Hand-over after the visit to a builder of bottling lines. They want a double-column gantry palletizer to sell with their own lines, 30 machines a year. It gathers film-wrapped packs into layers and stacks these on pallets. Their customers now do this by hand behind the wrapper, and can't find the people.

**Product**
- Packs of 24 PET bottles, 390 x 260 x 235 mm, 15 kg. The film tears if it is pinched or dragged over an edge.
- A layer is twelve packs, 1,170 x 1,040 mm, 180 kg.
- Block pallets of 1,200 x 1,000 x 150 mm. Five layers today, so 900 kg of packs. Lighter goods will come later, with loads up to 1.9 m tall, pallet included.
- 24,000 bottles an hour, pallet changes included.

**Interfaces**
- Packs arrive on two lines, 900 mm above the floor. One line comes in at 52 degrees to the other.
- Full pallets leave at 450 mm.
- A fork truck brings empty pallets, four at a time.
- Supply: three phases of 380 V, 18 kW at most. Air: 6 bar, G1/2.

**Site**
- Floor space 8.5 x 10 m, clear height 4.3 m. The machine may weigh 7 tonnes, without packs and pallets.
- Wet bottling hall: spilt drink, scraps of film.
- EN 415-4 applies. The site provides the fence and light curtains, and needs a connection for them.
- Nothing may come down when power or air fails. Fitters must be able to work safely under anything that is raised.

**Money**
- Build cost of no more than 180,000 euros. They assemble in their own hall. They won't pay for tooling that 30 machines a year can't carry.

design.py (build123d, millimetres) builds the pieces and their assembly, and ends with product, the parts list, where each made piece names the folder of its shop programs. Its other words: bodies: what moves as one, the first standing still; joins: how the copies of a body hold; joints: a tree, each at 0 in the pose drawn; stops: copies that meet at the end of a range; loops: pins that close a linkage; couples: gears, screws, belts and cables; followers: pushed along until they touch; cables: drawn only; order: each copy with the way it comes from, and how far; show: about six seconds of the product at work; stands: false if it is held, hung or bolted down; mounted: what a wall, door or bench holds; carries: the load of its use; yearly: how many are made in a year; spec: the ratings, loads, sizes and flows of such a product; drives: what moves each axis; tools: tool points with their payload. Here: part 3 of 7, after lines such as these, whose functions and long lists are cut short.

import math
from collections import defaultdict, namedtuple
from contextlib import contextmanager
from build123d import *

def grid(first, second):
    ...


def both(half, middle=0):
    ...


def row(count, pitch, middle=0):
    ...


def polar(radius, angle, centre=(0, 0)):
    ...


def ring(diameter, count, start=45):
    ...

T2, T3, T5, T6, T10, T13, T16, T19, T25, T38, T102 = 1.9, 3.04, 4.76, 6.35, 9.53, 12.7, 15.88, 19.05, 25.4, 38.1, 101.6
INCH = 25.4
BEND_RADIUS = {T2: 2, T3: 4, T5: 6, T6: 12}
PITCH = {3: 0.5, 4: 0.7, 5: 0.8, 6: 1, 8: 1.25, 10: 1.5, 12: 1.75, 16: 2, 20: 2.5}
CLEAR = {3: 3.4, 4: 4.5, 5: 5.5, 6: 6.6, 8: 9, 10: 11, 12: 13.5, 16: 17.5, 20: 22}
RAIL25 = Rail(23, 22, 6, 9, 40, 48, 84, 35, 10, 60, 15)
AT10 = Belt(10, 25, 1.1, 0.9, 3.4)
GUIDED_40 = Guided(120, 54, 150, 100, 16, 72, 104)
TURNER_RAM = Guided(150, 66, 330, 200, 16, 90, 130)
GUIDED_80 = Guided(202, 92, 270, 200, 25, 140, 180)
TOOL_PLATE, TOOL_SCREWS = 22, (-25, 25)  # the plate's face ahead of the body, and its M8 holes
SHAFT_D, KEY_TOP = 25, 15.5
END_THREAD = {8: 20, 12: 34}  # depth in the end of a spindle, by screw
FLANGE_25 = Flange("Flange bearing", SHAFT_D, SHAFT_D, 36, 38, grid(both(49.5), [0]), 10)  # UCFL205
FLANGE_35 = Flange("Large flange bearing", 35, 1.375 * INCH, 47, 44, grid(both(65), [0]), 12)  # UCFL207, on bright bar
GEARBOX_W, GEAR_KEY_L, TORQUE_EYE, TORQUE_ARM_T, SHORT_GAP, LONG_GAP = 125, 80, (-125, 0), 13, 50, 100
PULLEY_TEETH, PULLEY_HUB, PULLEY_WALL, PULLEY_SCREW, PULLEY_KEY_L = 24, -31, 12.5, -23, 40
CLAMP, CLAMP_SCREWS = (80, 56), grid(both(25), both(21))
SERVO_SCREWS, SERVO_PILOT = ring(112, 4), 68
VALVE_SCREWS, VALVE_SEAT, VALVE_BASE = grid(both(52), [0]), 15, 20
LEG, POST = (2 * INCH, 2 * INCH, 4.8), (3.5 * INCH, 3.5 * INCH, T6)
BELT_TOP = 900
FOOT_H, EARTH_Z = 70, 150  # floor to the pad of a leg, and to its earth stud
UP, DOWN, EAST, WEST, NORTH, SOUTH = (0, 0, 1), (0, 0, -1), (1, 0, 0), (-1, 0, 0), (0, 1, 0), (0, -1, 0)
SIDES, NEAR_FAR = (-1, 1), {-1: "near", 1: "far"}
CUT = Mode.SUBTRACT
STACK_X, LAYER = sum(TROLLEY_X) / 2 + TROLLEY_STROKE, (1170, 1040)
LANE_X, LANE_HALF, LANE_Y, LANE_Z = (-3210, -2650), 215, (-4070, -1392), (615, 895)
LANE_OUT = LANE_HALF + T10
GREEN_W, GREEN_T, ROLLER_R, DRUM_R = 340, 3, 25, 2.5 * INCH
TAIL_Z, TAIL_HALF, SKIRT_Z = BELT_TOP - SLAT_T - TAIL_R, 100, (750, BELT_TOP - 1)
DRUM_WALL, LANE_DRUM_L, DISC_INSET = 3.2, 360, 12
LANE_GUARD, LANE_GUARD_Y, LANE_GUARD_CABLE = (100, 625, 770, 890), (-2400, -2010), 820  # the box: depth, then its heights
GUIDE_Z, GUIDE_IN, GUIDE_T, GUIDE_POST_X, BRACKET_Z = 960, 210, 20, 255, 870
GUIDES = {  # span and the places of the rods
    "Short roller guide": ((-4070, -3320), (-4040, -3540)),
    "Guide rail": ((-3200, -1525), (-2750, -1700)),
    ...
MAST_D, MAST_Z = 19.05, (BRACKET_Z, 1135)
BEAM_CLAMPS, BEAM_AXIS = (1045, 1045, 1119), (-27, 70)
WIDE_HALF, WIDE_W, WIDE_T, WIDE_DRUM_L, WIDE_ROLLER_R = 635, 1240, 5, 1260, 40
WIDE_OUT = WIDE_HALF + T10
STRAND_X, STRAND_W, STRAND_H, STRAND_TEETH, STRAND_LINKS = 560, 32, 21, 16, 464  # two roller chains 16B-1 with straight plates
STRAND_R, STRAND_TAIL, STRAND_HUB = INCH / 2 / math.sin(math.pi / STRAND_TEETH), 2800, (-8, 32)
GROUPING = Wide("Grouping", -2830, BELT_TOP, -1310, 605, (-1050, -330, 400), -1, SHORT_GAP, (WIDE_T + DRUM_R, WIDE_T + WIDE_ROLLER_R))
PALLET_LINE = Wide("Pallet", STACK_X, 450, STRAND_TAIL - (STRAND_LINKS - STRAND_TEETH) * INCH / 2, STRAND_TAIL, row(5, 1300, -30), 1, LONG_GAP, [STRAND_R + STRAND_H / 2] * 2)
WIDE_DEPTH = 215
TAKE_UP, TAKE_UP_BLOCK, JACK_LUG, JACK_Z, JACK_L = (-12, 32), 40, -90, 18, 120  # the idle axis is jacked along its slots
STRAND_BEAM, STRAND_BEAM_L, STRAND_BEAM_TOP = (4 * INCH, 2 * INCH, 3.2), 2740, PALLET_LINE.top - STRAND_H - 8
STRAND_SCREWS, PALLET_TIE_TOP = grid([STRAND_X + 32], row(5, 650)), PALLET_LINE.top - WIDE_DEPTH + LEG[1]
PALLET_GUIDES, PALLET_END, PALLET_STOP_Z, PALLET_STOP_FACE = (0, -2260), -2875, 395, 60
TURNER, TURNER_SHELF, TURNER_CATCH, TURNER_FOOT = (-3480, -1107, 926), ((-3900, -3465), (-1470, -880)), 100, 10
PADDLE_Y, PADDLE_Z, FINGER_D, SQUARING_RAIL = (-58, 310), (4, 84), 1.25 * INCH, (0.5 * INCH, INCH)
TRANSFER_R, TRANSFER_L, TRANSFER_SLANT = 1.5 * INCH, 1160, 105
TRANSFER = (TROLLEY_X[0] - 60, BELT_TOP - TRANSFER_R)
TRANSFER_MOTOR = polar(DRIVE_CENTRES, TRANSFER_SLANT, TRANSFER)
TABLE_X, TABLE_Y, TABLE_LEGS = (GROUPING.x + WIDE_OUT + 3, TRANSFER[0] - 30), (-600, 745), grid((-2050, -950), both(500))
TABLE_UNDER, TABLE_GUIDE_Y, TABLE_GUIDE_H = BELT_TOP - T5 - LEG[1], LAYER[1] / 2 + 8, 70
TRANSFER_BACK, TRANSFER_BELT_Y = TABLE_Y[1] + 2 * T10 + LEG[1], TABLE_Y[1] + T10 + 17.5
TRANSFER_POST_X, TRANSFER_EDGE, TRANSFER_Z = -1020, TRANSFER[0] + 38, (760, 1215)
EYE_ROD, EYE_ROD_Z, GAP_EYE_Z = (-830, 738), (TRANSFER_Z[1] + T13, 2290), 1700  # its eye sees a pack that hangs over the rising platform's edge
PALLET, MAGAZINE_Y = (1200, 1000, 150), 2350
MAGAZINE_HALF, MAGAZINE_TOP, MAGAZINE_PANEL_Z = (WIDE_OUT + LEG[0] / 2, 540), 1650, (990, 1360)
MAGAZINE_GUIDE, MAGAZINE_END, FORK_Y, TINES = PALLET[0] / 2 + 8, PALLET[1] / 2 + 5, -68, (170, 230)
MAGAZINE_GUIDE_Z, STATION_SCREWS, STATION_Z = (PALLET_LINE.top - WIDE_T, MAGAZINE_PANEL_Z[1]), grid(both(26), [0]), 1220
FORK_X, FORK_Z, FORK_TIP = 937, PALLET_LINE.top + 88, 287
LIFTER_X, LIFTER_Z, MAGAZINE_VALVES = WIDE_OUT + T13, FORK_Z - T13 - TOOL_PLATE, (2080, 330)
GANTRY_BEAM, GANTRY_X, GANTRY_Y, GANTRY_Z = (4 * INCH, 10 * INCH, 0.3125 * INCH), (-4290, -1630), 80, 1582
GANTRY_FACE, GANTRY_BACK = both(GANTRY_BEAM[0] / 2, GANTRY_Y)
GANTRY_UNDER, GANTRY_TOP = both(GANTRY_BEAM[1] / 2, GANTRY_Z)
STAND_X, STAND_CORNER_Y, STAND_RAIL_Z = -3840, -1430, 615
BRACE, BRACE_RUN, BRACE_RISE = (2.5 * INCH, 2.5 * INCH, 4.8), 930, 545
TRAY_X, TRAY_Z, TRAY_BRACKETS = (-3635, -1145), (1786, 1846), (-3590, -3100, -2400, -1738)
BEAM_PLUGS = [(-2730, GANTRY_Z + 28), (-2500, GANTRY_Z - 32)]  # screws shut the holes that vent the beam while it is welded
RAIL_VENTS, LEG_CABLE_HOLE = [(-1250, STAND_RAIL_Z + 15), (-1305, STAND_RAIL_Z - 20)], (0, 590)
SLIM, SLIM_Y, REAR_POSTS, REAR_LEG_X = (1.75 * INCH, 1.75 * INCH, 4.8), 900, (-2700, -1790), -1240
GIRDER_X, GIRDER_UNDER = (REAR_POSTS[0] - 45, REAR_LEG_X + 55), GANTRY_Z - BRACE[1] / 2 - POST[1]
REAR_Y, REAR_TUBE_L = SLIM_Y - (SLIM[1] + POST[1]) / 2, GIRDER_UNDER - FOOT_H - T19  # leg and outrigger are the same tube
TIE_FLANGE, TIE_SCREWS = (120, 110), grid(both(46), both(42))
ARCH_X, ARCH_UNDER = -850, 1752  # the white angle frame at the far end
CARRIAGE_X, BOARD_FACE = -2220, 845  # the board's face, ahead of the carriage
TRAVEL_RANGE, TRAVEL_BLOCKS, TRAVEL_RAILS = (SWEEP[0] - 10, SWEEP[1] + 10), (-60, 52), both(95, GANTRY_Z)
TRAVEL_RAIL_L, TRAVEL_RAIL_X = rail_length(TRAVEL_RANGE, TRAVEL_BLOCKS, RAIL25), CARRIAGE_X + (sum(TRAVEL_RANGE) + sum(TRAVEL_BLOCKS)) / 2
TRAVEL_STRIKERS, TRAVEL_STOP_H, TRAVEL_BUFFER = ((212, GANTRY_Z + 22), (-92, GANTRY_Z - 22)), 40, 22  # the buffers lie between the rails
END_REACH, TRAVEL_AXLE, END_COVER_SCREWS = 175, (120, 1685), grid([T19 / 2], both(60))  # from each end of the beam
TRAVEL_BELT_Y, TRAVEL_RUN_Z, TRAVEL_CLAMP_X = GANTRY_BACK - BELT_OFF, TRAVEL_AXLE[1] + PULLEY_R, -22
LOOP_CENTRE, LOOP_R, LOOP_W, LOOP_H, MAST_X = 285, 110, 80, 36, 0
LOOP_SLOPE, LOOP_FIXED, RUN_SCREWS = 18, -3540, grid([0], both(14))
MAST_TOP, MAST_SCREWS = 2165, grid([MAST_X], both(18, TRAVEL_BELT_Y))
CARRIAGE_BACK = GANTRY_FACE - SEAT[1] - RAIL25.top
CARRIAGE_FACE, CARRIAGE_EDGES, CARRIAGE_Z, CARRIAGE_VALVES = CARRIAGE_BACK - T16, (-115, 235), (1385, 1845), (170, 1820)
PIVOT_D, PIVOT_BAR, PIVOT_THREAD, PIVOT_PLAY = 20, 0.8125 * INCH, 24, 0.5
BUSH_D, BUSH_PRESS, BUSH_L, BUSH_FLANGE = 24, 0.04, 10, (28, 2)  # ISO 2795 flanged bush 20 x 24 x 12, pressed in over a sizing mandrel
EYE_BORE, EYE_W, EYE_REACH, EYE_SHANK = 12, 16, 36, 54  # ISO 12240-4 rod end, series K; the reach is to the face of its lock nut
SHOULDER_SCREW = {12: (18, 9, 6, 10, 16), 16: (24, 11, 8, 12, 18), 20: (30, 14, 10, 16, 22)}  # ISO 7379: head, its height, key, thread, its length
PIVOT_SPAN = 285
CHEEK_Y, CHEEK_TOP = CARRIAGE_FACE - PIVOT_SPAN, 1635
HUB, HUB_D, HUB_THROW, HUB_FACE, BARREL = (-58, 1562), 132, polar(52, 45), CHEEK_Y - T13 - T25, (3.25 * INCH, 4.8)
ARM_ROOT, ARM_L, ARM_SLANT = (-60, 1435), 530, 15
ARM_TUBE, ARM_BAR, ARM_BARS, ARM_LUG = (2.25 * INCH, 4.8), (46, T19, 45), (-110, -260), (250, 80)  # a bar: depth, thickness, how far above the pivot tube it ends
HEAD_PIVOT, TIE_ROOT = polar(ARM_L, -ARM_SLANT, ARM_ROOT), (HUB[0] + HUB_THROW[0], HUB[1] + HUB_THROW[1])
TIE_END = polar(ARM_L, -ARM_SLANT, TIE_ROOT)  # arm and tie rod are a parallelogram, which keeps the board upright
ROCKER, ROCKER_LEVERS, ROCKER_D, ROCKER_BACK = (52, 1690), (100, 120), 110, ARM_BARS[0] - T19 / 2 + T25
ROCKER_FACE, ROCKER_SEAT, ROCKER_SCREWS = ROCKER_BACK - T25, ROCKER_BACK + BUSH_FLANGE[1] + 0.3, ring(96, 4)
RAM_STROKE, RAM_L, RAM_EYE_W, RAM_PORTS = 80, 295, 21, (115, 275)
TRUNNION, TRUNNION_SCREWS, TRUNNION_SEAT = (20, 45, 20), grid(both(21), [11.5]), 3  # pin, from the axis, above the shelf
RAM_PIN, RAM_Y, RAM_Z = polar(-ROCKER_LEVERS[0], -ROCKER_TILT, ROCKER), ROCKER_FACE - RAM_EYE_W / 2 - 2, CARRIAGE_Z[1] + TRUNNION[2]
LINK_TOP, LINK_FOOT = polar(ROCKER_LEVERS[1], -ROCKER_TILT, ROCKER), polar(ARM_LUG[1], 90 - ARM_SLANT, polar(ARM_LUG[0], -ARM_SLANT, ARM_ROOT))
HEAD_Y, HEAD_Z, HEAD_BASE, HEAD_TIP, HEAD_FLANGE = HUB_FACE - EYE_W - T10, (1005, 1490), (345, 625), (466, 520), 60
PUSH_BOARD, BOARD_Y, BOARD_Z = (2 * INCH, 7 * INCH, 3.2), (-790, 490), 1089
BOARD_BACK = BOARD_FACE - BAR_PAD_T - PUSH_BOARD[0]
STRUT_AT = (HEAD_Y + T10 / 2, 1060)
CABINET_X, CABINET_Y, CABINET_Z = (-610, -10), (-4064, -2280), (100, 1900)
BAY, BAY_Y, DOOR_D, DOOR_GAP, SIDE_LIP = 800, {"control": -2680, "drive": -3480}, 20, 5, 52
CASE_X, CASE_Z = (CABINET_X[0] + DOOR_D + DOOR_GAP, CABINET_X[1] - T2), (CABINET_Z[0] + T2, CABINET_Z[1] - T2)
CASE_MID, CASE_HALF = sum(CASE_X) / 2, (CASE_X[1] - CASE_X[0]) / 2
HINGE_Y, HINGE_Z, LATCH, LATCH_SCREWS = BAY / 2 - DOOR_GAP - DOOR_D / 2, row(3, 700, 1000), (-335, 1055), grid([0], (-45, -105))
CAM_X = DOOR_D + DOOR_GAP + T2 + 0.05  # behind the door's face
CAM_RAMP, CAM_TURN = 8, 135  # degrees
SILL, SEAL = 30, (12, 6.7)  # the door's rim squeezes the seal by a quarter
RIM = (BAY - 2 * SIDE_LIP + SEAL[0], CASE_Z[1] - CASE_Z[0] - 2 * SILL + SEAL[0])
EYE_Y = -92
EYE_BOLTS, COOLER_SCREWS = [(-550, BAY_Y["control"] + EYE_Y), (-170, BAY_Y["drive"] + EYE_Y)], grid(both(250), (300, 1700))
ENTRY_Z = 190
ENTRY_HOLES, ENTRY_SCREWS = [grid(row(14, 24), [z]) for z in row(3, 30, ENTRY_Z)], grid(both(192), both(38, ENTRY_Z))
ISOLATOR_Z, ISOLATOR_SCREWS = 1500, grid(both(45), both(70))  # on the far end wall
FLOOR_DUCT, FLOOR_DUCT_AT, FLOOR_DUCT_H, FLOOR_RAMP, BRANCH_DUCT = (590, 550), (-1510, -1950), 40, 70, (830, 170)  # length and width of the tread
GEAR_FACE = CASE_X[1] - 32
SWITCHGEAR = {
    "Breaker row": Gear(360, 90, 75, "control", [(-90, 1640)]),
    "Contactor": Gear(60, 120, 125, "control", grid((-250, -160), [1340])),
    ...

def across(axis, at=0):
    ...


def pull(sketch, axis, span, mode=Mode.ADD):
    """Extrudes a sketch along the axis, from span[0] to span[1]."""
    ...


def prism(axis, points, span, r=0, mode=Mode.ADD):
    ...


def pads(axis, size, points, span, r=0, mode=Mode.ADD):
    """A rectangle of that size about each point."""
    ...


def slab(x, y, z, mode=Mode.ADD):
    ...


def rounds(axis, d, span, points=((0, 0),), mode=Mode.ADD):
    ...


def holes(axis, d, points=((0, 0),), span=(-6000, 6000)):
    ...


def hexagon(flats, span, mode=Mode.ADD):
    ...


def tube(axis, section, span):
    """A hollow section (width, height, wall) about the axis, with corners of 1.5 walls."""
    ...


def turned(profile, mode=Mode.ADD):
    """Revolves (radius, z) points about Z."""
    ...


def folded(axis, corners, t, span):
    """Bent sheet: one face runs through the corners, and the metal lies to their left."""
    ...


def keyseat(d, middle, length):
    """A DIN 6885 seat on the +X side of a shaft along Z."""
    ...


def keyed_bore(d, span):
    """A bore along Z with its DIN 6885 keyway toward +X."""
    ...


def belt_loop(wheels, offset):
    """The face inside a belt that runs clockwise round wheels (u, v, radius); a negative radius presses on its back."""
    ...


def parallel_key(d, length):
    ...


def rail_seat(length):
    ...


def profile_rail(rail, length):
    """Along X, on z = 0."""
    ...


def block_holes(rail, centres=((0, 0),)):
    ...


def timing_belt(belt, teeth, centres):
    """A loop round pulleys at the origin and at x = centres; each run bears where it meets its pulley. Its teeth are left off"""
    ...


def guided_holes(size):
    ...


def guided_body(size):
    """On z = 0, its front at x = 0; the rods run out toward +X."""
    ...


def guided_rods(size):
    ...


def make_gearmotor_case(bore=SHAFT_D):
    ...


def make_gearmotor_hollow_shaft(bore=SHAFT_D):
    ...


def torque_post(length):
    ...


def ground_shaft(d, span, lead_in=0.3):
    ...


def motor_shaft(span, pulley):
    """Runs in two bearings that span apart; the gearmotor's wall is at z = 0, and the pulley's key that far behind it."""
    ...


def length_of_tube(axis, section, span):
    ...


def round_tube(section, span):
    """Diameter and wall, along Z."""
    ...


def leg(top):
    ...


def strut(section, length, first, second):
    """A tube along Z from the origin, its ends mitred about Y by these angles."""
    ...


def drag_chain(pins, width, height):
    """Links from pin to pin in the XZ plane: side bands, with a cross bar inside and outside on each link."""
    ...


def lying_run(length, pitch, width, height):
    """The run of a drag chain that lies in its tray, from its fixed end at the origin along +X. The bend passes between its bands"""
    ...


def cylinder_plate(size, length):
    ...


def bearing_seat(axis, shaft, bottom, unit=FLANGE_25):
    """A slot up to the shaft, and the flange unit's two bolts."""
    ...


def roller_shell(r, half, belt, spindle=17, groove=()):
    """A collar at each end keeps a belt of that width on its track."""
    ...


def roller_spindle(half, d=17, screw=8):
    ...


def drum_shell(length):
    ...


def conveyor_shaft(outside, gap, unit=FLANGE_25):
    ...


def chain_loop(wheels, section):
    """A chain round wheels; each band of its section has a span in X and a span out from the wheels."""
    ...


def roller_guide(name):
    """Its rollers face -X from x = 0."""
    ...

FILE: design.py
def make_lane_guard():
    """A box on the near side, open below, in which the outlet eye's cable comes up."""
    (depth, low, knee, top), (front, back) = LANE_GUARD, LANE_GUARD_Y
    with BuildPart() as guard:
        folded("Z", [(0, back), (-depth, back), (-depth, front), (0, front)], T3, (knee, top - 9))
        folded("Y", [(0, top), (-depth, top), (-depth, knee)], T3, (front + 9, back - 9))
        for wall in ((front, front + T3), (back - T3, back)):
            prism("Y", [(0, knee), (12 - depth, knee), (45 - depth, low), (0, low)], wall)
        pads("Y", (32, 16), [(0, LANE_GUARD_CABLE)], (back - T3, back), r=6, mode=CUT)
    return guard.part


def flat_bracket(length):
    with BuildPart() as bracket:
        slab((0, length), both(20), (BRACKET_Z - T13, BRACKET_Z))
    return bracket.part


def make_post_bracket():
    return flat_bracket(GUIDE_POST_X + 20 - LANE_OUT)


def make_skirt_bracket():
    return flat_bracket(GUIDE_POST_X + 20 - TAIL_HALF - T3)


def make_mast_bracket():
    return flat_bracket(235)


def make_lane_mast_bracket():
    return flat_bracket(92)


def make_sensor_mast():
    with BuildPart() as mast:
        rounds("Z", MAST_D, MAST_Z)
    return mast.part


def mast_clamp(z):
    slab(both(18), both(18), both(16, z))
    holes("Z", MAST_D + 0.1, span=both(16, z))
    holes("X", 6, [(0, z)], (-20, 0))


def make_photo_eye():
    with BuildPart() as eye:
        mast_clamp(0)
        pads("Y", (62, 88), [(36, 5)], (-48, -18), r=6)
        rounds("X", 12, (67, 70), grid(both(7, -33), [35]))  # lenses; they look over the side guide
        rounds("Z", 13, (-62, -39), [(30, -33)])  # plug
    return eye.part


def make_beam_switch():
    with BuildPart() as switch:
        mast_clamp(0)
        slab(both(10), (-22, -18), (0, BEAM_AXIS[1]))
        rounds("X", 18, both(28), [BEAM_AXIS])
    return switch.part


def make_reflector():
    with BuildPart() as disc:
        mast_clamp(-100)
        slab(both(10), (-18, -12), (-100, 0))
        rounds("Y", 86, (-26, -16))
        holes("Y", 74, span=(-26, -24))
    return disc.part


# Grouping belt and pallet conveyor

def wide_wheels(line):
    return (line.drum, line.top - line.drops[0]), (line.roller, line.top - line.drops[1])


def wide_side(line, span, unit=FLANGE_25):
    drum, (y, z) = wide_wheels(line)
    slab(both(T10 / 2), span, (line.top - WIDE_DEPTH, line.top - WIDE_T))
    if span[0] < line.drum:
        bearing_seat("X", drum, line.top - WIDE_DEPTH, unit)
    if span[1] > line.roller:
        pads("X", (TAKE_UP[1] - TAKE_UP[0] + 13, 13), [(y + sum(TAKE_UP) / 2, z)], both(T6), r=6.4, mode=CUT)  # take-up slot


def make_take_up_block():
    with BuildPart() as block:
        slab(both(TAKE_UP_BLOCK / 2), both(0.75 * INCH), (0, INCH))
        holes("Z", 12.5)
    return block.part


def make_jack_lug():
    with BuildPart() as lug:
        slab((JACK_LUG, JACK_LUG + T16), both(20), (0, 2 * JACK_Z))
        holes("X", 12, [(0, JACK_Z)])
    return lug.part


def bed_span(line):
    return line.drum + 70, line.roller - 58


def make_grouping_side():
    with BuildPart() as side:
        wide_side(GROUPING, (GROUPING.drum - 75, GROUPING.roller + 58))
    return side.part


def make_grouping_bed():
    half = (bed_span(GROUPING)[1] - bed_span(GROUPING)[0]) / len(GROUPING.ties) / 2
    with BuildPart() as bed:
        folded("X", [(half, -55), (half, 0), (-half, 0), (-half, -55)], T5, both(WIDE_HALF))
    return bed.part


def make_grouping_leg():
    return leg(GROUPING.top - WIDE_DEPTH)


def make_grouping_belt():
    drum, roller = wide_wheels(GROUPING)
    wheels = [(*drum, DRUM_R), (*roller, WIDE_ROLLER_R)]
    with BuildPart() as belt:
        pull(belt_loop(wheels, WIDE_T), "X", both(WIDE_W / 2))
        pull(belt_loop(wheels, 0), "X", both(WIDE_W / 2), CUT)
    return belt.part


def make_pallet_drive_side():
    with BuildPart() as side:
        wide_side(PALLET_LINE, (PALLET_LINE.drum - 90, PALLET_LINE.ties[2]), FLANGE_35)
    return side.part


def make_pallet_tail_side():
    with BuildPart() as side:
        wide_side(PALLET_LINE, (PALLET_LINE.ties[2], PALLET_LINE.roller + 120))
        holes("X", 6, [(MAGAZINE_VALVES[0] + y, MAGAZINE_VALVES[1]) for y, _ in VALVE_SCREWS])
    return side.part


def make_pallet_leg():
    return leg(PALLET_LINE.top - WIDE_DEPTH)


def make_pallet_chain():
    """Its plates are drawn as bands, and its rollers as a web on the tips of the teeth"""
    plates = [((side * 8.5, side * STRAND_W / 2), both(STRAND_H / 2)) for side in SIDES]
    with BuildPart() as chain:
        chain_loop([(*wheel, STRAND_R) for wheel in wide_wheels(PALLET_LINE)], [(both(8.5), (6, 8)), *plates])
    return chain.part


def strand_teeth():
    rounds("Z", 2 * (STRAND_R + 6), both(8))
    holes("Z", 16.2, ring(2 * STRAND_R, STRAND_TEETH, 180 / STRAND_TEETH))


def make_pallet_sprocket():
    with BuildPart() as sprocket:
        strand_teeth()
        rounds("Z", 60, STRAND_HUB)
        keyed_bore(FLANGE_35.bore, STRAND_HUB)
        holes("X", 6, [(0, 20)], (0, 40))
    return sprocket.part


def make_idler_sprocket():
    with BuildPart() as sprocket:
        strand_teeth()
        rounds("Z", 85, both(14))
        holes("Z", FLANGE_35.ring + 0.06)
    return sprocket.part


def make_idler_sprocket_inner_ring():
    with BuildPart() as inner:
        rounds("Z", FLANGE_35.ring, (-16, 26))
        holes("Z", FLANGE_35.bore)
        holes("X", 6, [(0, 20)], (0, 40))
    return inner.part


def make_pallet_shaft():
    with BuildPart() as shaft:
        conveyor_shaft(WIDE_OUT, PALLET_LINE.gap, FLANGE_35)
        for z in both(STRAND_X - sum(STRAND_HUB) / 2):
            keyseat(FLANGE_35.bore, z, PULLEY_KEY_L)
    return shaft.part


def make_sprocket_key():
    return parallel_key(FLANGE_35.bore, PULLEY_KEY_L)


def make_pallet_gearmotor_key():
    return parallel_key(FLANGE_35.bore, GEAR_KEY_L)


def make_tail_axle():
    with BuildPart() as axle:
        add(roller_spindle(WIDE_HALF, FLANGE_35.shaft, 12))
        for side in SIDES:
            holes("Z", 10.3, span=(side * WIDE_HALF, side * (WIDE_HALF - END_THREAD[12] - 4 * PITCH[12])))
    return axle.part


def make_chain_beam():
    with BuildPart() as beam:
        tube("Y", STRAND_BEAM, both(STRAND_BEAM_L / 2))
        holes("Z", 6, [(x - WIDE_HALF + STRAND_BEAM[0] / 2, y) for x, y in STRAND_SCREWS], (0, STRAND_BEAM[1]))
    return beam.part


def make_beam_prop():
    return length_of_tube("Z", LEG, (PALLET_TIE_TOP, STRAND_BEAM_TOP - STRAND_BEAM[1]))


def make_chain_guide():
    with BuildPart() as guide:
        slab((STRAND_X - 23, STRAND_X + 43), both(STRAND_BEAM_L / 2 - 4), (0, 16))
        slab(both(STRAND_W / 2 + 1, STRAND_X), both(STRAND_BEAM_L / 2), (8, 16), CUT)
        pads("Z", (CLEAR[6], 18), STRAND_SCREWS, (0, 16), r=3.2, mode=CUT)
    return guide.part


def make_chain_skid():
    """Lies on a tie; the slack run sags on to it."""
    with BuildPart() as skid:
        prism("X", [(-24, 0), (24, 0), (24 - T10, T10), (T10 - 24, T10)], both(T38 / 2))
    return skid.part


def make_pallet_guide():
    face = PALLET[0] / 2 + 5
    half = [(WIDE_OUT, 700), (face + 22, 700), (face, 600)]
    with BuildPart() as guide:
        prism("Z", half + [(x, -y) for x, y in half[::-1]], (0, T25))
    return guide.part


def make_stop_plate():
    return cylinder_plate(GUIDED_40, GUIDED_40.length + 10)


def make_pallet_stop():
    """Rises between the chains, in the way of the empty pallet's middle block."""
    with BuildPart() as stop:
        pads("X", (130, PALLET_STOP_FACE), [(0, PALLET_STOP_FACE / 2)], (TOOL_PLATE, TOOL_PLATE + T13), r=5)
        holes("X", CLEAR[8], grid(TOOL_SCREWS, [GUIDED_40.height / 2]))
    return stop.part


def make_pallet_gearmotor_case():
    return make_gearmotor_case(FLANGE_35.bore)


def make_pallet_gearmotor_hollow_shaft():
    return make_gearmotor_hollow_shaft(FLANGE_35.bore)


def make_wide_tie():
    return length_of_tube("X", LEG, both(WIDE_HALF))


def make_wide_drum():
    return drum_shell(WIDE_DRUM_L)


def make_wide_drum_shaft():
    with BuildPart() as shaft:
        conveyor_shaft(WIDE_OUT, GROUPING.gap)
    return shaft.part


def make_wide_roller_shell():
    return roller_shell(WIDE_ROLLER_R, WIDE_HALF, WIDE_W, 25)


def make_wide_roller_spindle():
    return roller_spindle(WIDE_HALF, 25, 12)


def make_end_stop():
    """Bridges the belt and carries the guide against which the rows close up."""
    low, top = BELT_TOP - WIDE_T, GUIDE_Z + 22
    with BuildPart() as stop:
        prism("Y", [(-WIDE_OUT, low), (12 - WIDE_OUT, low), (12 - WIDE_OUT, low + 12), (WIDE_OUT - 12, low + 12), (WIDE_OUT - 12, low), (WIDE_OUT, low), (WIDE_OUT, top), (-WIDE_OUT, top)], (0, T13))
        holes("Y", CLEAR[10], [(x - GROUPING.x, GUIDE_Z) for x in GUIDES["Rear roller guide"][1]])
    return stop.part


def make_rear_roller_guide():
    return roller_guide("Rear roller guide")


def make_turner_shelf():
    with BuildPart() as shelf:
        slab(*TURNER_SHELF, (TURNER[2] - T10, TURNER[2]))
        holes("Z", 8, [(TURNER[0] + x, TURNER[1] + y) for x, y in guided_holes(TURNER_RAM)])
    return shelf.part


def make_shelf_riser():
    with BuildPart() as riser:
        slab(both(T10 / 2), (-1240, TURNER_SHELF[1][1]), (BELT_TOP - WIDE_T, TURNER[2] - T10))
    return riser.part


def make_turner_paddle():
    with BuildPart() as paddle:
        slab((TOOL_PLATE, TOOL_PLATE + T5), PADDLE_Y, PADDLE_Z)
        holes("X", CLEAR[8], grid(TOOL_SCREWS, [TURNER_RAM.height / 2]))
    return paddle.part


def make_squaring_rail():
    with BuildPart() as rail:
        slab((0, SQUARING_RAIL[0]), PADDLE_Y, both(SQUARING_RAIL[1] / 2))
    return rail.part


def make_turner_post():
    """The round finger on the paddle's upstream end."""
    with BuildPart() as finger:
        rounds("Z", FINGER_D, PADDLE_Z)
    return finger.part


# Forming table and transfer roller

def make_table_top():
    with BuildPart() as top:
        folded("X", [(TABLE_Y[1], BELT_TOP - 60), (TABLE_Y[1], BELT_TOP), (TABLE_Y[0], BELT_TOP), (TABLE_Y[0], BELT_TOP - 60)], T5, TABLE_X)
        slab((GROUPING.x + WIDE_W / 2 + 1.5, TABLE_X[0]), both(LAYER[1] / 2), (BELT_TOP - T5, BELT_TOP))  # the belt's edge bears on this tongue while a layer is swept off
    return top.part


def make_table_bearer():
    return length_of_tube("Y", LEG, (TABLE_Y[0] + 15, TABLE_Y[1] - 15))


def make_table_leg():
    return leg(TABLE_UNDER)


def make_table_guide():
    """Stands on edge, with a flare toward the grouping belt."""
    with BuildPart() as guide:
        folded("Z", [(TABLE_X[0] + 10, TABLE_GUIDE_Y + 45), (TABLE_X[0] + 180, TABLE_GUIDE_Y), (TABLE_X[1] - 10, TABLE_GUIDE_Y)], T5, both(TABLE_GUIDE_H / 2))
    return guide.part


def roller_slot():
    pads("Y", (2 * (TRANSFER_EDGE - TRANSFER[0]) + 32, 32), [(TRANSFER_EDGE, TRANSFER[1])], both(T10), r=15.9, mode=CUT)
    holes("Y", 10, [(TRANSFER[0], TRANSFER[1] + z) for z, _ in FLANGE_25.bolts])


def make_roller_cheek():
    with BuildPart() as cheek:
        pads("Y", (150, 144), [(TRANSFER_EDGE - 75, TRANSFER[1])], both(T10 / 2), r=8)
        roller_slot()
    return cheek.part


def make_transfer_cheek():
    back = TRANSFER_POST_X - 35
    with BuildPart() as cheek:
        pads("Y", (TRANSFER_EDGE - back, TRANSFER_Z[1] - TRANSFER_Z[0]), [((TRANSFER_EDGE + back) / 2, sum(TRANSFER_Z) / 2)], both(T10 / 2), r=8)
        roller_slot()
        holes("Y", 40, [TRANSFER_MOTOR])
        holes("Y", 10, [(TRANSFER_MOTOR[0] + x, TRANSFER_MOTOR[1]) for x, _ in FLANGE_25.bolts])
    return cheek.part


def make_short_torque_post():
    return torque_post(SHORT_GAP)


def make_transfer_roller():
    return round_tube((2 * TRANSFER_R, DRUM_WALL), both(TRANSFER_L / 2))


def make_roller_disc():
    with BuildPart() as disc:
        rounds("Z", 2 * (TRANSFER_R - DRUM_WALL) - 0.4, both(T6 / 2))
        holes("Z", SHAFT_D + 0.3)
    return disc.part


def make_roller_shaft():
    with BuildPart() as shaft:
        ground_shaft(SHAFT_D, (-TRANSFER_BACK - FLANGE_25.height - 3, T10 - TABLE_Y[0] + FLANGE_25.height + 3))
        keyseat(SHAFT_D, -TRANSFER_BELT_Y - 9, PULLEY_KEY_L)
    return shaft.part


def make_transfer_shaft():
    return motor_shaft(TRANSFER_BACK - TABLE_Y[1], TRANSFER_BELT_Y + 9 - TABLE_Y[1])


def make_post_pad():
    with BuildPart() as pad:
        pads("Z", POST[:2], [(0, 0)], (FOOT_H, FOOT_H + T19), r=7)
        holes("Z", 20)
    return pad.part


def make_machine_foot():
    with BuildPart() as foot:
        turned([(0, 0), (80, 0), (80, 20), (25, 32), (10, 34), (10, FOOT_H + 50), (0, FOOT_H + 50)])
        hexagon(30, (32, 50))
        hexagon(30, (FOOT_H - 10, FOOT_H))  # lock nut
        holes("Z", CLEAR[12], grid(both(64), [0]))  # for floor screws
    return foot.part


# Pallet magazine

def make_magazine_post():
    return length_of_tube("Z", LEG, (PALLET_LINE.top - WIDE_DEPTH, MAGAZINE_TOP - LEG[1]))


def make_magazine_rail():
    return length_of_tube("X", LEG, both(MAGAZINE_HALF[0] + LEG[0] / 2))


def magazine_panel(half):
    low, high = MAGAZINE_PANEL_Z
    folded("X", [(-30, low), (0, low), (0, high), (-30, high)], T5, both(half - LEG[0] / 2))


def make_magazine_end_panel():
    with BuildPart() as panel:
        magazine_panel(MAGAZINE_HALF[0])
    return panel.part


def make_magazine_side_panel():
    with BuildPart() as panel:
        magazine_panel(MAGAZINE_HALF[1])
        holes("Y", CLEAR[5], [(x, STATION_Z) for x, _ in STATION_SCREWS])
    return panel.part


def magazine_guide(lead_in, end):
    """From the conveyor to the top of the panels; the forks pass between a front and a rear one."""
    with BuildPart() as guide:
        folded("Z", [*lead_in, (MAGAZINE_GUIDE, end), (MAGAZINE_HALF[0] - 20, end)], T5, both((MAGAZINE_GUIDE_Z[1] - MAGAZINE_GUIDE_Z[0]) / 2))
    return guide.part


def make_front_magazine_guide():
    return magazine_guide([(MAGAZINE_GUIDE, MAGAZINE_END)], TINES[1] + 25 - FORK_Y)


def make_rear_magazine_guide():
    y = MAGAZINE_HALF[1]
    return magazine_guide([(WIDE_OUT - T5, y + 22), (WIDE_OUT - T5, y - 15), (MAGAZINE_GUIDE, y - 100)], TINES[1] + 25 + FORK_Y)

def make_fork_shelf():
    """The loaded fork bears on its front edge."""
    front = FORK_X - MAGAZINE_GUIDE - 10
    half = [(-GUIDED_40.length, 66), (100, 66), (270, TINES[1]), (front, TINES[1])]
    with BuildPart() as shelf:
        prism("Z", [(x, -y) for x, y in half] + half[::-1], (-T13, 0), r=8)
        holes("Z", 8, guided_holes(GUIDED_40))
        holes("Z", CLEAR[8], grid([FORK_X - LIFTER_X - GUIDED_80.height / 2], TOOL_SCREWS))
    return shelf.part


def make_pallet_fork():
    with BuildPart() as fork:
        folded("Y", [(TOOL_PLATE, 52), (TOOL_PLATE, 0.4), (FORK_TIP, 0.4)], T6, both(TINES[1]))
        gap = [(FORK_TIP - 170, TINES[0]), (FORK_TIP - 35, TINES[0]), (FORK_TIP, TINES[0] + 15)]
        prism("Z", gap + [(x, -y) for x, y in gap[::-1]], (0, 10), mode=CUT)  # passes the pallet's middle block and the shelf's screws
        for side in SIDES:
            prism("Z", [(FORK_TIP - 35, side * TINES[1]), (FORK_TIP, side * TINES[1]), (FORK_TIP, side * (TINES[1] - 15))], (0, 10), mode=CUT)
        holes("X", CLEAR[8], grid(TOOL_SCREWS, [GUIDED_40.height / 2]))
    return fork.part


def make_lifter_plate():
    return cylinder_plate(GUIDED_80, GUIDED_80.length)


def make_lifter_cylinder_body():
    return guided_body(GUIDED_80)


def make_lifter_cylinder_rods():
    return guided_rods(GUIDED_80)


# Gantry frame

def make_gantry_beam():
    with BuildPart() as beam:
        tube("X", GANTRY_BEAM, GANTRY_X)
        holes("Y", 8, [(middle + x, z) for middle in REAR_POSTS for x, z in TIE_SCREWS], (0, GANTRY_BEAM[0]))
        holes("Y", 8, [(x, z - GANTRY_Z) for x, z in BEAM_PLUGS], (-GANTRY_BEAM[0], 0))
    return beam.part


def post(top):
    return length_of_tube("Z", POST, (FOOT_H + T19, top))


def make_gantry_leg():
    return post(GANTRY_UNDER)


def make_corner_leg():
    with BuildPart() as leg:
        add(post(STAND_RAIL_Z + POST[0] / 2))
        holes("Y", 30, [LEG_CABLE_HOLE], (-POST[0], 0))
    return leg.part


def make_rear_post():
    return length_of_tube("Z", SLIM, (FOOT_H + T19, ARCH_UNDER))


def make_rear_girder():
    return length_of_tube("X", POST, GIRDER_X)


def make_rear_tube():
    return post(GIRDER_UNDER)


def make_rear_gusset():
    with BuildPart() as gusset:
        prism("Y", [(0, 0), (0, -320), (-15, -320), (-440, -12), (-440, 0)], both(T6 / 2))
    return gusset.part


def make_arch_beam():
    return length_of_tube("X", SLIM, (REAR_POSTS[1] - SLIM[0] / 2, ARCH_X + SLIM[0] / 2))


def make_eye_rod():
    with BuildPart() as rod:
        rounds("Z", MAST_D, EYE_ROD_Z)
    return rod.part


def make_rear_tie():
    return length_of_tube("Y", BRACE, (GANTRY_BACK + T10, REAR_Y + POST[0] / 2))


def make_tie_flange():
    with BuildPart() as flange:
        pads("Y", TIE_FLANGE, [(0, 0)], (0, T10), r=8)
        holes("Y", CLEAR[8], TIE_SCREWS)
    return flange.part


def make_post_cap():
    with BuildPart() as cap:
        pads("Z", POST[:2], [(0, 0)], (0, T5), r=7)
    return cap.part


def make_stand_rail():
    with BuildPart() as rail:
        tube("Y", POST, (STAND_CORNER_Y + POST[0] / 2, GANTRY_Y - POST[0] / 2))
        holes("X", 14, [(y, z - STAND_RAIL_Z) for y, z in RAIL_VENTS], (-POST[0], 0))
    return rail.part


def make_stand_cross_rail():
    return length_of_tube("X", POST, (STAND_X + POST[0] / 2, LANE_X[0] - LANE_OUT - 10))


def make_stand_brace():
    slope = math.degrees(math.atan2(BRACE_RISE, BRACE_RUN))
    return strut(BRACE, math.hypot(BRACE_RUN, BRACE_RISE), 90 - slope, -slope)


def make_gantry_gusset():
    with BuildPart() as gusset:
        prism("Y", [(0, 0), (0, -200), (15, -200), (300, -12), (300, 0)], both(T10 / 2))
    return gusset.part


def make_beam_nose():
    """Carries the rails on past a pulley; drawn about the beam's middle height, with its face on y = 0."""
    with BuildPart() as plate:
        slab((0, END_REACH), (0, T19), both(GANTRY_BEAM[1] / 2))
        holes("X", 6, END_COVER_SCREWS, (END_REACH - 12, END_REACH))
        holes("X", 5, END_COVER_SCREWS, (END_REACH - 16, END_REACH))
    return plate.part


def make_travel_motor_plate():
    with BuildPart() as plate:
        slab((-90, END_REACH - 2), (0, T13), (GANTRY_UNDER, GANTRY_TOP + 28))
        holes("Y", SERVO_PILOT + 0.3, [TRAVEL_AXLE])
        holes("Y", 6, [(TRAVEL_AXLE[0] + x, TRAVEL_AXLE[1] + z) for x, z in SERVO_SCREWS])
    return plate.part


def make_tapped_lug():
    """Stands on z = 0 with its face at x = 0. It takes a buffer or a jack screw, or strikes a buffer."""
    with BuildPart() as lug:
        slab((-T16, 0), both(18), (0, TRAVEL_STOP_H))
        holes("X", 8, [(0, TRAVEL_BUFFER)])
    return lug.part


def make_pulley_cover():
    """About the beam's middle height, so that it fits either end."""
    with BuildPart() as cover:
        pads("X", (GANTRY_BEAM[0] + T13, GANTRY_BEAM[1]), [((GANTRY_BEAM[0] + T13) / 2, 0)], (END_REACH, END_REACH + T3), r=4)
        holes("X", CLEAR[6], END_COVER_SCREWS)
    return cover.part


def make_travel_rail():
    return profile_rail(RAIL25, TRAVEL_RAIL_L)


def make_travel_seat():
    return rail_seat(TRAVEL_RAIL_L)


def make_travel_belt():
    return timing_belt(AT10, PULLEY_TEETH, GANTRY_X[1] - GANTRY_X[0] + 2 * TRAVEL_AXLE[0])


def make_chain_tray():
    with BuildPart() as tray:
        folded("X", [(-55, TRAY_Z[1]), (-55, TRAY_Z[0]), (55, TRAY_Z[0]), (55, TRAY_Z[1])], T3, TRAY_X)
        holes("Z", 5, [(LOOP_FIXED, y) for _, y in RUN_SCREWS])
    return tray.part


def make_tray_bracket():
    with BuildPart() as bracket:
        slab(both(15), (0, T6), (GANTRY_TOP - 55, TRAY_Z[0]))
    return bracket.part


def make_valve_bracket():
    with BuildPart() as bracket:
        folded("X", [(35, 0), (-45, 0), (-45, -90)], T6, both(65))
        holes("Z", 6, VALVE_SCREWS)
    return bracket.part


# Carriage

def carriage_screws():
    return block_holes(RAIL25, grid(TRAVEL_BLOCKS, TRAVEL_RAILS))


def make_carriage_plate():
    (left, right), (low, high), (x, z) = CARRIAGE_EDGES, CARRIAGE_Z, CARRIAGE_VALVES
    with BuildPart() as plate:
        prism("Y", [(left, low), (-10, low), (30, low + 60), (right, low + 60), (right, z + 65), (x - 35, z + 65), (x - 70, high), (left, high)], (CARRIAGE_FACE, CARRIAGE_BACK), r=10)
        holes("Y", CLEAR[6], carriage_screws())
        holes("Y", CLEAR[12], [ARM_ROOT])
        holes("Y", 8, [(ROCKER[0] + u, ROCKER[1] + v) for u, v in ROCKER_SCREWS])
        holes("Y", 6, [(x, z + u) for u, _ in VALVE_SCREWS])
    return plate.part


def make_carriage_wall():
    low, high = CARRIAGE_Z
    with BuildPart() as wall:
        prism("X", [(CARRIAGE_FACE, low + 25), (CARRIAGE_FACE - 60, low), (CHEEK_Y + 60, low), (CHEEK_Y, low + 25), (CHEEK_Y, high), (CARRIAGE_FACE, high)], (CARRIAGE_EDGES[0], CARRIAGE_EDGES[0] + T6), r=10)
    return wall.part


def make_carriage_cheek():
    with BuildPart() as cheek:
        pads("Y", (130, CHEEK_TOP - CARRIAGE_Z[0]), [(CARRIAGE_EDGES[0] + 65, (CHEEK_TOP + CARRIAGE_Z[0]) / 2)], (CHEEK_Y - T13, CHEEK_Y), r=25)
        holes("Y", CLEAR[12], [ARM_ROOT, *carriage_screws()[:4]])  # the spindle's screw, and the driver's way to a rail block
        holes("Y", 16, [HUB])
    return cheek.part


def make_carriage_barrel():
    return round_tube(BARREL, (0, PIVOT_SPAN))


def make_carriage_clamp_arm():
    with BuildPart() as arm:
        slab(both(40), (CARRIAGE_BACK - TRAVEL_BELT_Y, CLAMP[1] / 2), (0, T10))
        holes("Z", CLEAR[6], CLAMP_SCREWS)
    return arm.part


def make_ram_shelf():
    with BuildPart() as shelf:
        slab((CARRIAGE_EDGES[0] + T6 - RAM_PIN[0], 50), (-85, CARRIAGE_FACE - RAM_Y), (-T13, 0))
        holes("Z", 58)
        holes("Z", 10, [(x, side * (TRUNNION[1] + PIVOT_PLAY + y)) for side in SIDES for x, y in TRUNNION_SCREWS])
    return shelf.part


def make_chain_mast():
    with BuildPart() as mast:
        folded("X", [(TRAVEL_BELT_Y + 40, MAST_TOP), (CARRIAGE_BACK, MAST_TOP), (CARRIAGE_BACK, CARRIAGE_Z[1] - 70)], T6, both(18, MAST_X))
        holes("Z", CLEAR[6], MAST_SCREWS)
    return mast.part


def make_gantry_drag_chain():
    centre = (LOOP_CENTRE, TRAY_Z[0] + T3 + 5 + LOOP_H / 2 + LOOP_R)
    pins = [polar(LOOP_R, angle, centre) for angle in range(-108, 91 - LOOP_SLOPE, 18)]
    end = Vector(MAST_X + 15, MAST_TOP - T6 - 32)
    run = end - Vector(pins[-1])
    pins += [tuple(Vector(pins[-1]) + run * (k / 10))[:2] for k in range(1, 11)]
    with BuildPart() as chain:
        drag_chain(pins, LOOP_W, LOOP_H)
        slab(both(18, MAST_X), both(LOOP_W / 2 - 1), (MAST_TOP - T6 - 16, MAST_TOP - T6))  # end bracket
        pads("X", (6, 42), grid(both(LOOP_W / 2 - 4), [MAST_TOP - T6 - 21]), both(18, MAST_X))
        holes("Z", 6, [(x, y - TRAVEL_BELT_Y) for x, y in MAST_SCREWS], (MAST_TOP - T6 - 16, MAST_TOP))
    return chain.part


def make_gantry_chain_run():
    return lying_run(CARRIAGE_X + LOOP_CENTRE - LOOP_FIXED, 2 * LOOP_R * math.sin(math.radians(9)), LOOP_W, LOOP_H)


def make_lift_cylinder_body():
    """ISO 15552, bore 63, about its trunnions."""
    pin, reach, _ = TRUNNION
    with BuildPart() as body:
        pads("Z", (75, 2 * reach), [(0, 0)], both(12), r=7)
        rounds("Y", pin, both(reach + pin))
        pads("Z", (75, 75), [(0, 0)], (12, RAM_PORTS[0] + 20), r=7)  # rod lock and front cap
        pads("Z", (69, 69), [(0, 0)], (12, RAM_L), r=16)
        pads("Z", (75, 75), [(0, 0)], (RAM_PORTS[1] - 20, RAM_L), r=7)
        rounds("X", 18, (-58, 0), grid([0], RAM_PORTS))  # flow controls
        rounds("Z", 10, (RAM_L, RAM_L + 40), [(24, 0)])  # the position sensor's plug
        rounds("Z", 45, (-39, 0))
        holes("Z", 20.06, span=(-39, RAM_L - 45))
    return body.part


def make_lift_cylinder_rod():
    """With its rod eye, ISO 8139."""
    eye = RAM_PIN[1] - RAM_Z
    with BuildPart() as rod:
        rounds("Z", 20, (eye + 15, RAM_L - 45))
        rounds("Y", 42, both(7.5), [(0, eye)])
        rounds("Y", 22, both(RAM_EYE_W / 2), [(0, eye)])
        hexagon(22, (eye + 40, eye + 64))
        hexagon(24, (eye + 64, eye + 72))  # lock nut
        holes("Y", 16.06, [(0, eye)])
    return rod.part


def make_trunnion_block():
    """Its face toward the cylinder is y = 0."""
    pin, _, height = TRUNNION
    with BuildPart() as block:
        pads("Z", (65, 23), [(0, TRUNNION_SCREWS[0][1])], both(height), r=3)
        holes("Y", pin + 0.06)
        holes("Z", CLEAR[10], TRUNNION_SCREWS)
        holes("Z", 18, TRUNNION_SCREWS, (TRUNNION_SEAT, height))
    return block.part


# Linkage: each piece is drawn about its pivot, with Z toward the near side

def make_shoulder_screw(d, length):
    head, height, key, thread, stud = SHOULDER_SCREW[d]
    with BuildPart() as screw:
        turned([(0, -stud), (thread / 2, -stud), (thread / 2, 0), (d / 2, 0), (d / 2, length), (head / 2, length), (head / 2, length + height), (0, length + height)])
        hexagon(key, (length + height / 2, length + height), CUT)
    return screw.part


def make_pivot_bush():
    (flange, t), r, seat = BUSH_FLANGE, PIVOT_D / 2 + 0.03, (BUSH_D + BUSH_PRESS) / 2
    with BuildPart() as bush:
        outside = [(BUSH_D / 2 - 0.3, -BUSH_L), (seat, 0.8 - BUSH_L), (seat, 0), (flange / 2, 0), (flange / 2, t)]
        turned([*outside, (r + 0.4, t), (r, t - 0.4), (r, 0.4 - BUSH_L), (r + 0.4, -BUSH_L)])
    return bush.part


def make_rod_end():
    """Its shank points to +X. The ball is drawn as one with the eye"""
    with BuildPart() as end:
        rounds("Z", 32, both(6))
        rounds("Z", 17, both(EYE_W / 2 - 0.05))
        rounds("X", 11, (10, 22))
        rounds("X", EYE_BORE, (22, EYE_SHANK))
        with BuildSketch(across("X", EYE_REACH - 6)):
            RegularPolygon(9, 6, major_radius=False)  # lock nut
        extrude(amount=6)
        holes("Z", EYE_BORE + 0.06)
    return end.part


def tapped_ends(half, d, depth):
    for side in SIDES:
        holes("Z", d, span=(side * half, side * (half - depth)))
        holes("Z", round(d - PITCH[d] + 0.01, 1), span=(side * half, side * (half - depth - 4 * PITCH[d])))


def link_bar(centres):
    half = round(centres / 2 - EYE_REACH, 2)
    with BuildPart() as bar:
        rounds("Z", 0.75 * INCH, both(half))
        tapped_ends(half, EYE_BORE, PIVOT_THREAD)
    return bar.part


def make_tie_rod():
    return link_bar(ARM_L)


def make_drop_link():
    return link_bar(math.dist(LINK_TOP, LINK_FOOT))


def make_pivot_spindle():
    with BuildPart() as spindle:
        ground_shaft(PIVOT_D, both(PIVOT_SPAN / 2), 0.15)
        tapped_ends(PIVOT_SPAN / 2, 12, PIVOT_THREAD)
    return spindle.part


def make_pivot_hub():
    """It carries the tie rod off centre. A pin spanner turns it until the board stands upright; the middle screw then clamps it."""
    with BuildPart() as hub:
        rounds("Z", HUB_D, (0, T25))
        holes("Z", CLEAR[16])
        holes("Z", 10, [HUB_THROW])
        holes("Z", CLEAR[8], ring(90, 2, -45))
    return hub.part


def make_rocker_flange():
    with BuildPart() as flange:
        rounds("Z", 124, (0, T13))
        holes("Z", CLEAR[8], ROCKER_SCREWS)
        holes("Z", 12, [(x - ROCKER[0], z - ROCKER[1]) for x, z in carriage_screws()[-4:]])  # over the heads of a rail block's screws
    return flange.part


def make_rocker_post():
    with BuildPart() as boss:
        rounds("Z", 2.25 * INCH, (T13, CARRIAGE_FACE - ROCKER_SEAT))
        holes("Z", 16)
    return boss.part


def make_rocker():
    ram, link = ROCKER_LEVERS
    with BuildPart() as rocker:
        pull(belt_loop([(-ram, 0, 20), (0, 0, 32), (link, 0, 18), (0, 0, 32)], 0), "Z", (0, T25))
        rounds("Z", ROCKER_D, (0, T25))
        holes("Z", BUSH_D)
        holes("Z", 12, [(-ram, 0)])
        holes("Z", 10, [(link, 0)])
        holes("Z", CLEAR[12], ring(72, 4))
    return rocker.part


def make_pivot_tube():
    return round_tube(ARM_TUBE, both(PIVOT_SPAN / 2 - BUSH_FLANGE[1] - PIVOT_PLAY))


def make_tube_plug():
    with BuildPart() as plug:
        rounds("Z", ARM_TUBE[0] - 2 * ARM_TUBE[1] - 0.4, (-T13, 0))
        holes("Z", BUSH_D)
    return plug.part


def arm_bar():
    """A saddle on the root tube, and an eye round the pivot tube."""
    depth, t, above = ARM_BAR
    pull(belt_loop([(0, 0, depth / 2), (ARM_L, above, depth / 2 - 3)], 0), "Z", both(t / 2))
    pull(belt_loop([(ARM_L, above, depth / 2 - 3), (ARM_L, 0, 39)], 0), "Z", both(t / 2))
    holes("Z", ARM_TUBE[0] + 0.4, grid((0, ARM_L), [0]))


def make_arm_bar():
    with BuildPart() as bar:
        arm_bar()
    return bar.part


def make_lifting_bar():
    x, y = ARM_LUG
    with BuildPart() as bar:
        pull(belt_loop([(x, y, 18), (x, 0, 50)], 0), "Z", both(T19 / 2))
        slab(both(60, x), (-60, 20), both(T19), CUT)
        arm_bar()
        holes("Z", 10, [ARM_LUG])
    return bar.part


# Head

def make_head_frame():
    """An A of sheet, with a flange folded toward the near side along each flank."""
    (low, high), reach = HEAD_Z, BEND_RADIUS[T5] + T5
    flanks = [(Vector(HEAD_BASE[0], 0, low), Vector(HEAD_TIP[0], 0, high)), (Vector(HEAD_TIP[1], 0, high), Vector(HEAD_BASE[1], 0, low))]
    with BuildSketch() as flange:
        with Locations((0, -reach)):
            Circle(reach)
            Circle(BEND_RADIUS[T5], mode=CUT)
            Rectangle(reach, reach, align=Align.MIN, mode=Mode.INTERSECT)
        with Locations((reach, -reach)):
            Rectangle(T5, HEAD_FLANGE - reach, align=Align.MAX)
    with BuildPart() as sheet:
        prism("Y", [(corner.X, corner.Z) for flank in flanks for corner in flank], (-T5, 0))
        for start, end in flanks:
            way = (end - start).normalized()
            extrude(Plane(start, x_dir=Vector(NORTH).cross(-way), z_dir=-way) * flange.sketch, amount=(end - start).length, dir=way)
        holes("Y", CLEAR[12], [HEAD_PIVOT, TIE_END])
    return sheet.part


def make_head_strut():
    """A spine on the frame, which takes both pivots, and from it a foot and a diagonal to the board."""
    front, low = BOARD_BACK - T13 - T10, STRUT_AT[1] - 40
    with BuildPart() as plate:
        prism("Y", [(530, low), (front, low), (front, low + 45), (575, low + 195), (530, low + 195)], (0, T10))
        prism("Y", [(640, low + 24), (front - 22, low + 24), (620, low + 120)], (0, T10), r=5, mode=CUT)
        for end in ((*TIE_END, 18), (555, low + 160, 30)):
            pull(belt_loop([(*HEAD_PIVOT, 28), end], 0), "Y", (0, T10))
        holes("Y", CLEAR[12], [HEAD_PIVOT])
        holes("Y", 10, [TIE_END])
    return plate.part


def make_strut_pad():
    with BuildPart() as plate:
        pads("Y", (220, TIE_FLANGE[1]), [(0, 0)], (0, T13), r=8)
        holes("Y", 8, TIE_SCREWS)
    return plate.part


def make_push_board():
    return length_of_tube("Y", PUSH_BOARD, (BOARD_Y[0] + T3, BOARD_Y[1] - T3))


def make_board_cap():
    with BuildPart() as cap:
        pads("Y", PUSH_BOARD[:2], [(0, 0)], both(T3 / 2), r=5)
        holes("Y", 5, [(0, 12 - PUSH_BOARD[1] / 2)])  # vent
    return cap.part


def make_board_hanger():
    x, z = HEAD_PIVOT
    with BuildPart() as plate:
        prism("Y", [(x - 35, z - 25), (x - 35, z + 25), (x - 20, z + 38), (x + 25, z + 38), (BOARD_BACK, BOARD_Z + 80), (BOARD_BACK, BOARD_Z - 15), (x - 5, z - 42)], (0, T10))
        holes("Y", CLEAR[12], [HEAD_PIVOT])
    return plate.part


# Cabinets

def cabinet_wall():
    folded("Z", [(-CASE_HALF, SIDE_LIP), (-CASE_HALF, 0), (CASE_HALF, 0), (CASE_HALF, SIDE_LIP)], T2, CASE_Z)


def make_cabinet_end():
    with BuildPart() as wall:
        cabinet_wall()
        pads("Y", (350, 94), [(0, ENTRY_Z)], both(5), r=8, mode=CUT)
        holes("Y", CLEAR[5], ENTRY_SCREWS)
        holes("Y", CLEAR[5], [(x, z + ISOLATOR_Z) for x, z in ISOLATOR_SCREWS] + [(x, STATION_Z) for x, _ in STATION_SCREWS])
        holes("Y", 56, [(0, ISOLATOR_Z)])
        holes("Y", 20, [(0, STATION_Z)])
    return wall.part


def make_cabinet_partition():
    with BuildPart() as wall:
        cabinet_wall()
        pads("Y", (450, 1580), [(0, sum(CASE_Z) / 2)], both(5), r=25, mode=CUT)
        holes("Y", 10, COOLER_SCREWS)  # M8, ISO 273 coarse
    return wall.part


def make_roof_bar():
    """Carries a lifting eye from wall to wall."""
    with BuildPart() as bar:
        slab(both(25), both(BAY / 2 - T2), (-T19, 0))
        holes("Z", 12, [(0, EYE_Y)])
    return bar.part


def make_cabinet_sill():
    with BuildPart() as sill:
        slab((0, T2), both(BAY / 2 - SIDE_LIP), both(SILL / 2))
    return sill.part


def make_cabinet_deck():
    """Roof and floor; in the floor, the holes drain it."""
    with BuildPart() as deck:
        slab(CABINET_X, CABINET_Y, (0, T2))
        holes("Z", CLEAR[12], EYE_BOLTS)
    return deck.part


def make_cabinet_back():
    with BuildPart() as back:
        slab((CASE_X[1], CABINET_X[1]), both((CABINET_Y[1] - CABINET_Y[0]) / 4), CASE_Z)
    return back.part


def front_pan(half, span, depth=DOOR_D):
    folded("Z", [(depth, half), (0, half), (0, -half), (depth, -half)], T2, span)


def make_cabinet_door():
    with BuildPart() as door:
        front_pan(BAY / 2 - DOOR_GAP, (CASE_Z[0] + 3, CASE_Z[1] - 3))
        pads("X", (10, 60), grid([BAY / 2 - DOOR_GAP], HINGE_Z), (0, DOOR_D), mode=CUT)  # pass the hinges
        holes("X", 16, [LATCH])
        holes("X", CLEAR[5], [(LATCH[0], LATCH[1] + z) for _, z in LATCH_SCREWS])
    return door.part


def make_door_side_rim():
    with BuildPart() as rim:
        slab((T2, DOOR_D), both(T3 / 2), both((RIM[1] + T3) / 2))
    return rim.part


def make_door_cross_rim():
    with BuildPart() as rim:
        slab((T2, DOOR_D), both((RIM[0] - T3) / 2), both(T3 / 2))
    return rim.part


def make_floor_lug():
    with BuildPart() as lug:
        slab(both(30), (0, 50), (0, T6))
        holes("Z", CLEAR[12], [(0, 30)])
    return lug.part


def make_cabinet_filler():
    with BuildPart() as panel:
        front_pan((CABINET_Y[1] - CABINET_Y[0] - 2 * BAY) / 2, CASE_Z, DOOR_D + DOOR_GAP)
    return panel.part


def plinth(length):
    with BuildPart() as channel:
        folded("Y", [(45, CABINET_Z[0]), (0, CABINET_Z[0]), (0, 0), (45, 0)], T3, both(length / 2))
    return channel.part


def make_plinth_rail():
    return plinth(CABINET_Y[1] - CABINET_Y[0])


def make_plinth_end():
    return plinth(2 * (CASE_HALF - 45))


def gear_screws(gear):
    return grid([0], both(gear.height / 2 + 8))


def mounting_plate(bay):
    with BuildPart() as plate:
        folded("Z", [(CASE_X[1], 340), (GEAR_FACE, 340), (GEAR_FACE, -340), (CASE_X[1], -340)], T5, (260, 1840))
        holes("X", 5, [(y, z + dz) for gear in SWITCHGEAR.values() if gear.bay == bay for y, z in gear.spots for _, dz in gear_screws(gear)])
    return plate.part


def make_control_plate():
    return mounting_plate("control")


def make_drive_plate():
    return mounting_plate("drive")


def make_switchgear(name):
    """Its back is on x = 0; terminal strips run along its top and bottom."""
    gear = SWITCHGEAR[name]
    with BuildPart() as unit:
        slab((-3, 0), both(gear.width / 2), both(gear.height / 2 + 16))
        slab((-0.7 * gear.depth, 0), both(gear.width / 2), both(gear.height / 2))
        pads("X", (gear.width, 0.6 * gear.height), [(0, 0)], (-gear.depth, 0), r=3)
        pads("X", (2, 0.4 * gear.height), grid(row(gear.width // 20, 18), [0]), (-gear.depth, 2 - gear.depth), mode=CUT)
        holes("X", CLEAR[5], gear_screws(gear))
    return unit.part


def make_isolator():
    """In a case of its own on the outside of the wall, z = 0."""
    with BuildPart() as case:
        pads("Z", (120, 170), [(0, 0)], (0, 90), r=8)
        pads("Z", (66, 66), [(0, 0)], (90, 96), r=5)
        holes("Z", 12.06, span=(70, 96))
        holes("Z", 5, ISOLATOR_SCREWS, (0, 12))
    return case.part


def make_isolator_handle():
    with BuildPart() as handle:
        turned([(0, 70), (6, 70), (6, 96.05), (28, 96.05), (28, 104), (0, 104)])
        pads("Z", (14, 64), [(0, 0)], (104, 126), r=5)
        holes("X", 8, [(18, 115)])  # for a padlock
    return handle.part


def make_stop_station():
    with BuildPart() as station:
        pads("Z", (72, 72), [(0, 0)], (0, 56), r=8)
        turned([(0, 56), (14, 56), (14, 66), (10, 68), (10, 78), (20, 80), (20, 88), (14, 93), (0, 94)])
        holes("Z", 5, STATION_SCREWS, (0, 12))
    return station.part


def tread_cover(size):
    """Over cables that run along X on the floor, with a ramp on each side."""
    length, half = size[0], size[1] / 2
    side = [(half + FLOOR_RAMP + 25, T3), (half + FLOOR_RAMP, T3), (half, FLOOR_DUCT_H)]
    folded("X", side + [(-y, z) for y, z in side[::-1]], T3, both(length / 2 - 1))
    holes("Z", CLEAR[8], grid(both(length / 2 - 60), both(half + FLOOR_RAMP + 15)))  # for floor screws


def make_floor_duct():
    with BuildPart() as duct:
        tread_cover(FLOOR_DUCT)
        slab(both(BRANCH_DUCT[1] / 2), (FLOOR_DUCT[1] / 2 - 10, FLOOR_DUCT[1]), (0, FLOOR_DUCT_H), CUT)  # for a branch
    return duct.part


def make_branch_duct():
    with BuildPart() as duct:
        tread_cover(BRANCH_DUCT)
    return duct.part


def make_hinge_pin_leaf():
    with BuildPart() as leaf:
        turned([(0, -25), (6, -25), (6, 0), (3, 0), (3, 24), (0, 24)])
        slab((0, DOOR_D / 2 + DOOR_GAP), both(4), (-25, 0))
    return leaf.part


def make_hinge_door_leaf():
    with BuildPart() as leaf:
        rounds("Z", 12, (0, 25))
        slab((T2 - DOOR_D / 2, 0), (-25, 3), (0, 25))
        holes("Z", 6.06)
    return leaf.part


def make_handle_dish():
    """On the door's face, x = 0."""
    with BuildPart() as dish:
        pads("X", (32, 145), [(0, -50)], (-10, 0), r=6)
        holes("X", 14.06)
        holes("X", 5, LATCH_SCREWS, (-8, 0))
    return dish.part


def make_handle_lever():
    with BuildPart() as lever:
        pads("X", (24, 112), [(0, -42)], (-19, -10.05), r=7)
        rounds("X", 14, (-12, CAM_X))
        pads("X", (8, 8), [(0, 0)], (CAM_X, CAM_X + T3))
        holes("X", 5, span=(CAM_X - 9, CAM_X + T3))
    return lever.part


def make_latch_cam():
    """Its wing leads as it closes, and draws the door on to the seal."""
    knee = Vector(CAM_X, 15)
    with BuildPart() as cam:
        pads("X", (64, 22), [(-20, 0)], (CAM_X, CAM_X + T3), r=10)
        folded("Y", [knee + Vector(0, 18).rotate(Axis.Z, -CAM_RAMP), knee, (CAM_X, 0)], T3, (-52, -24))
        pads("X", (8.2, 8.2), [(0, 0)], (CAM_X, CAM_X + T3), mode=CUT)
    return cam.part
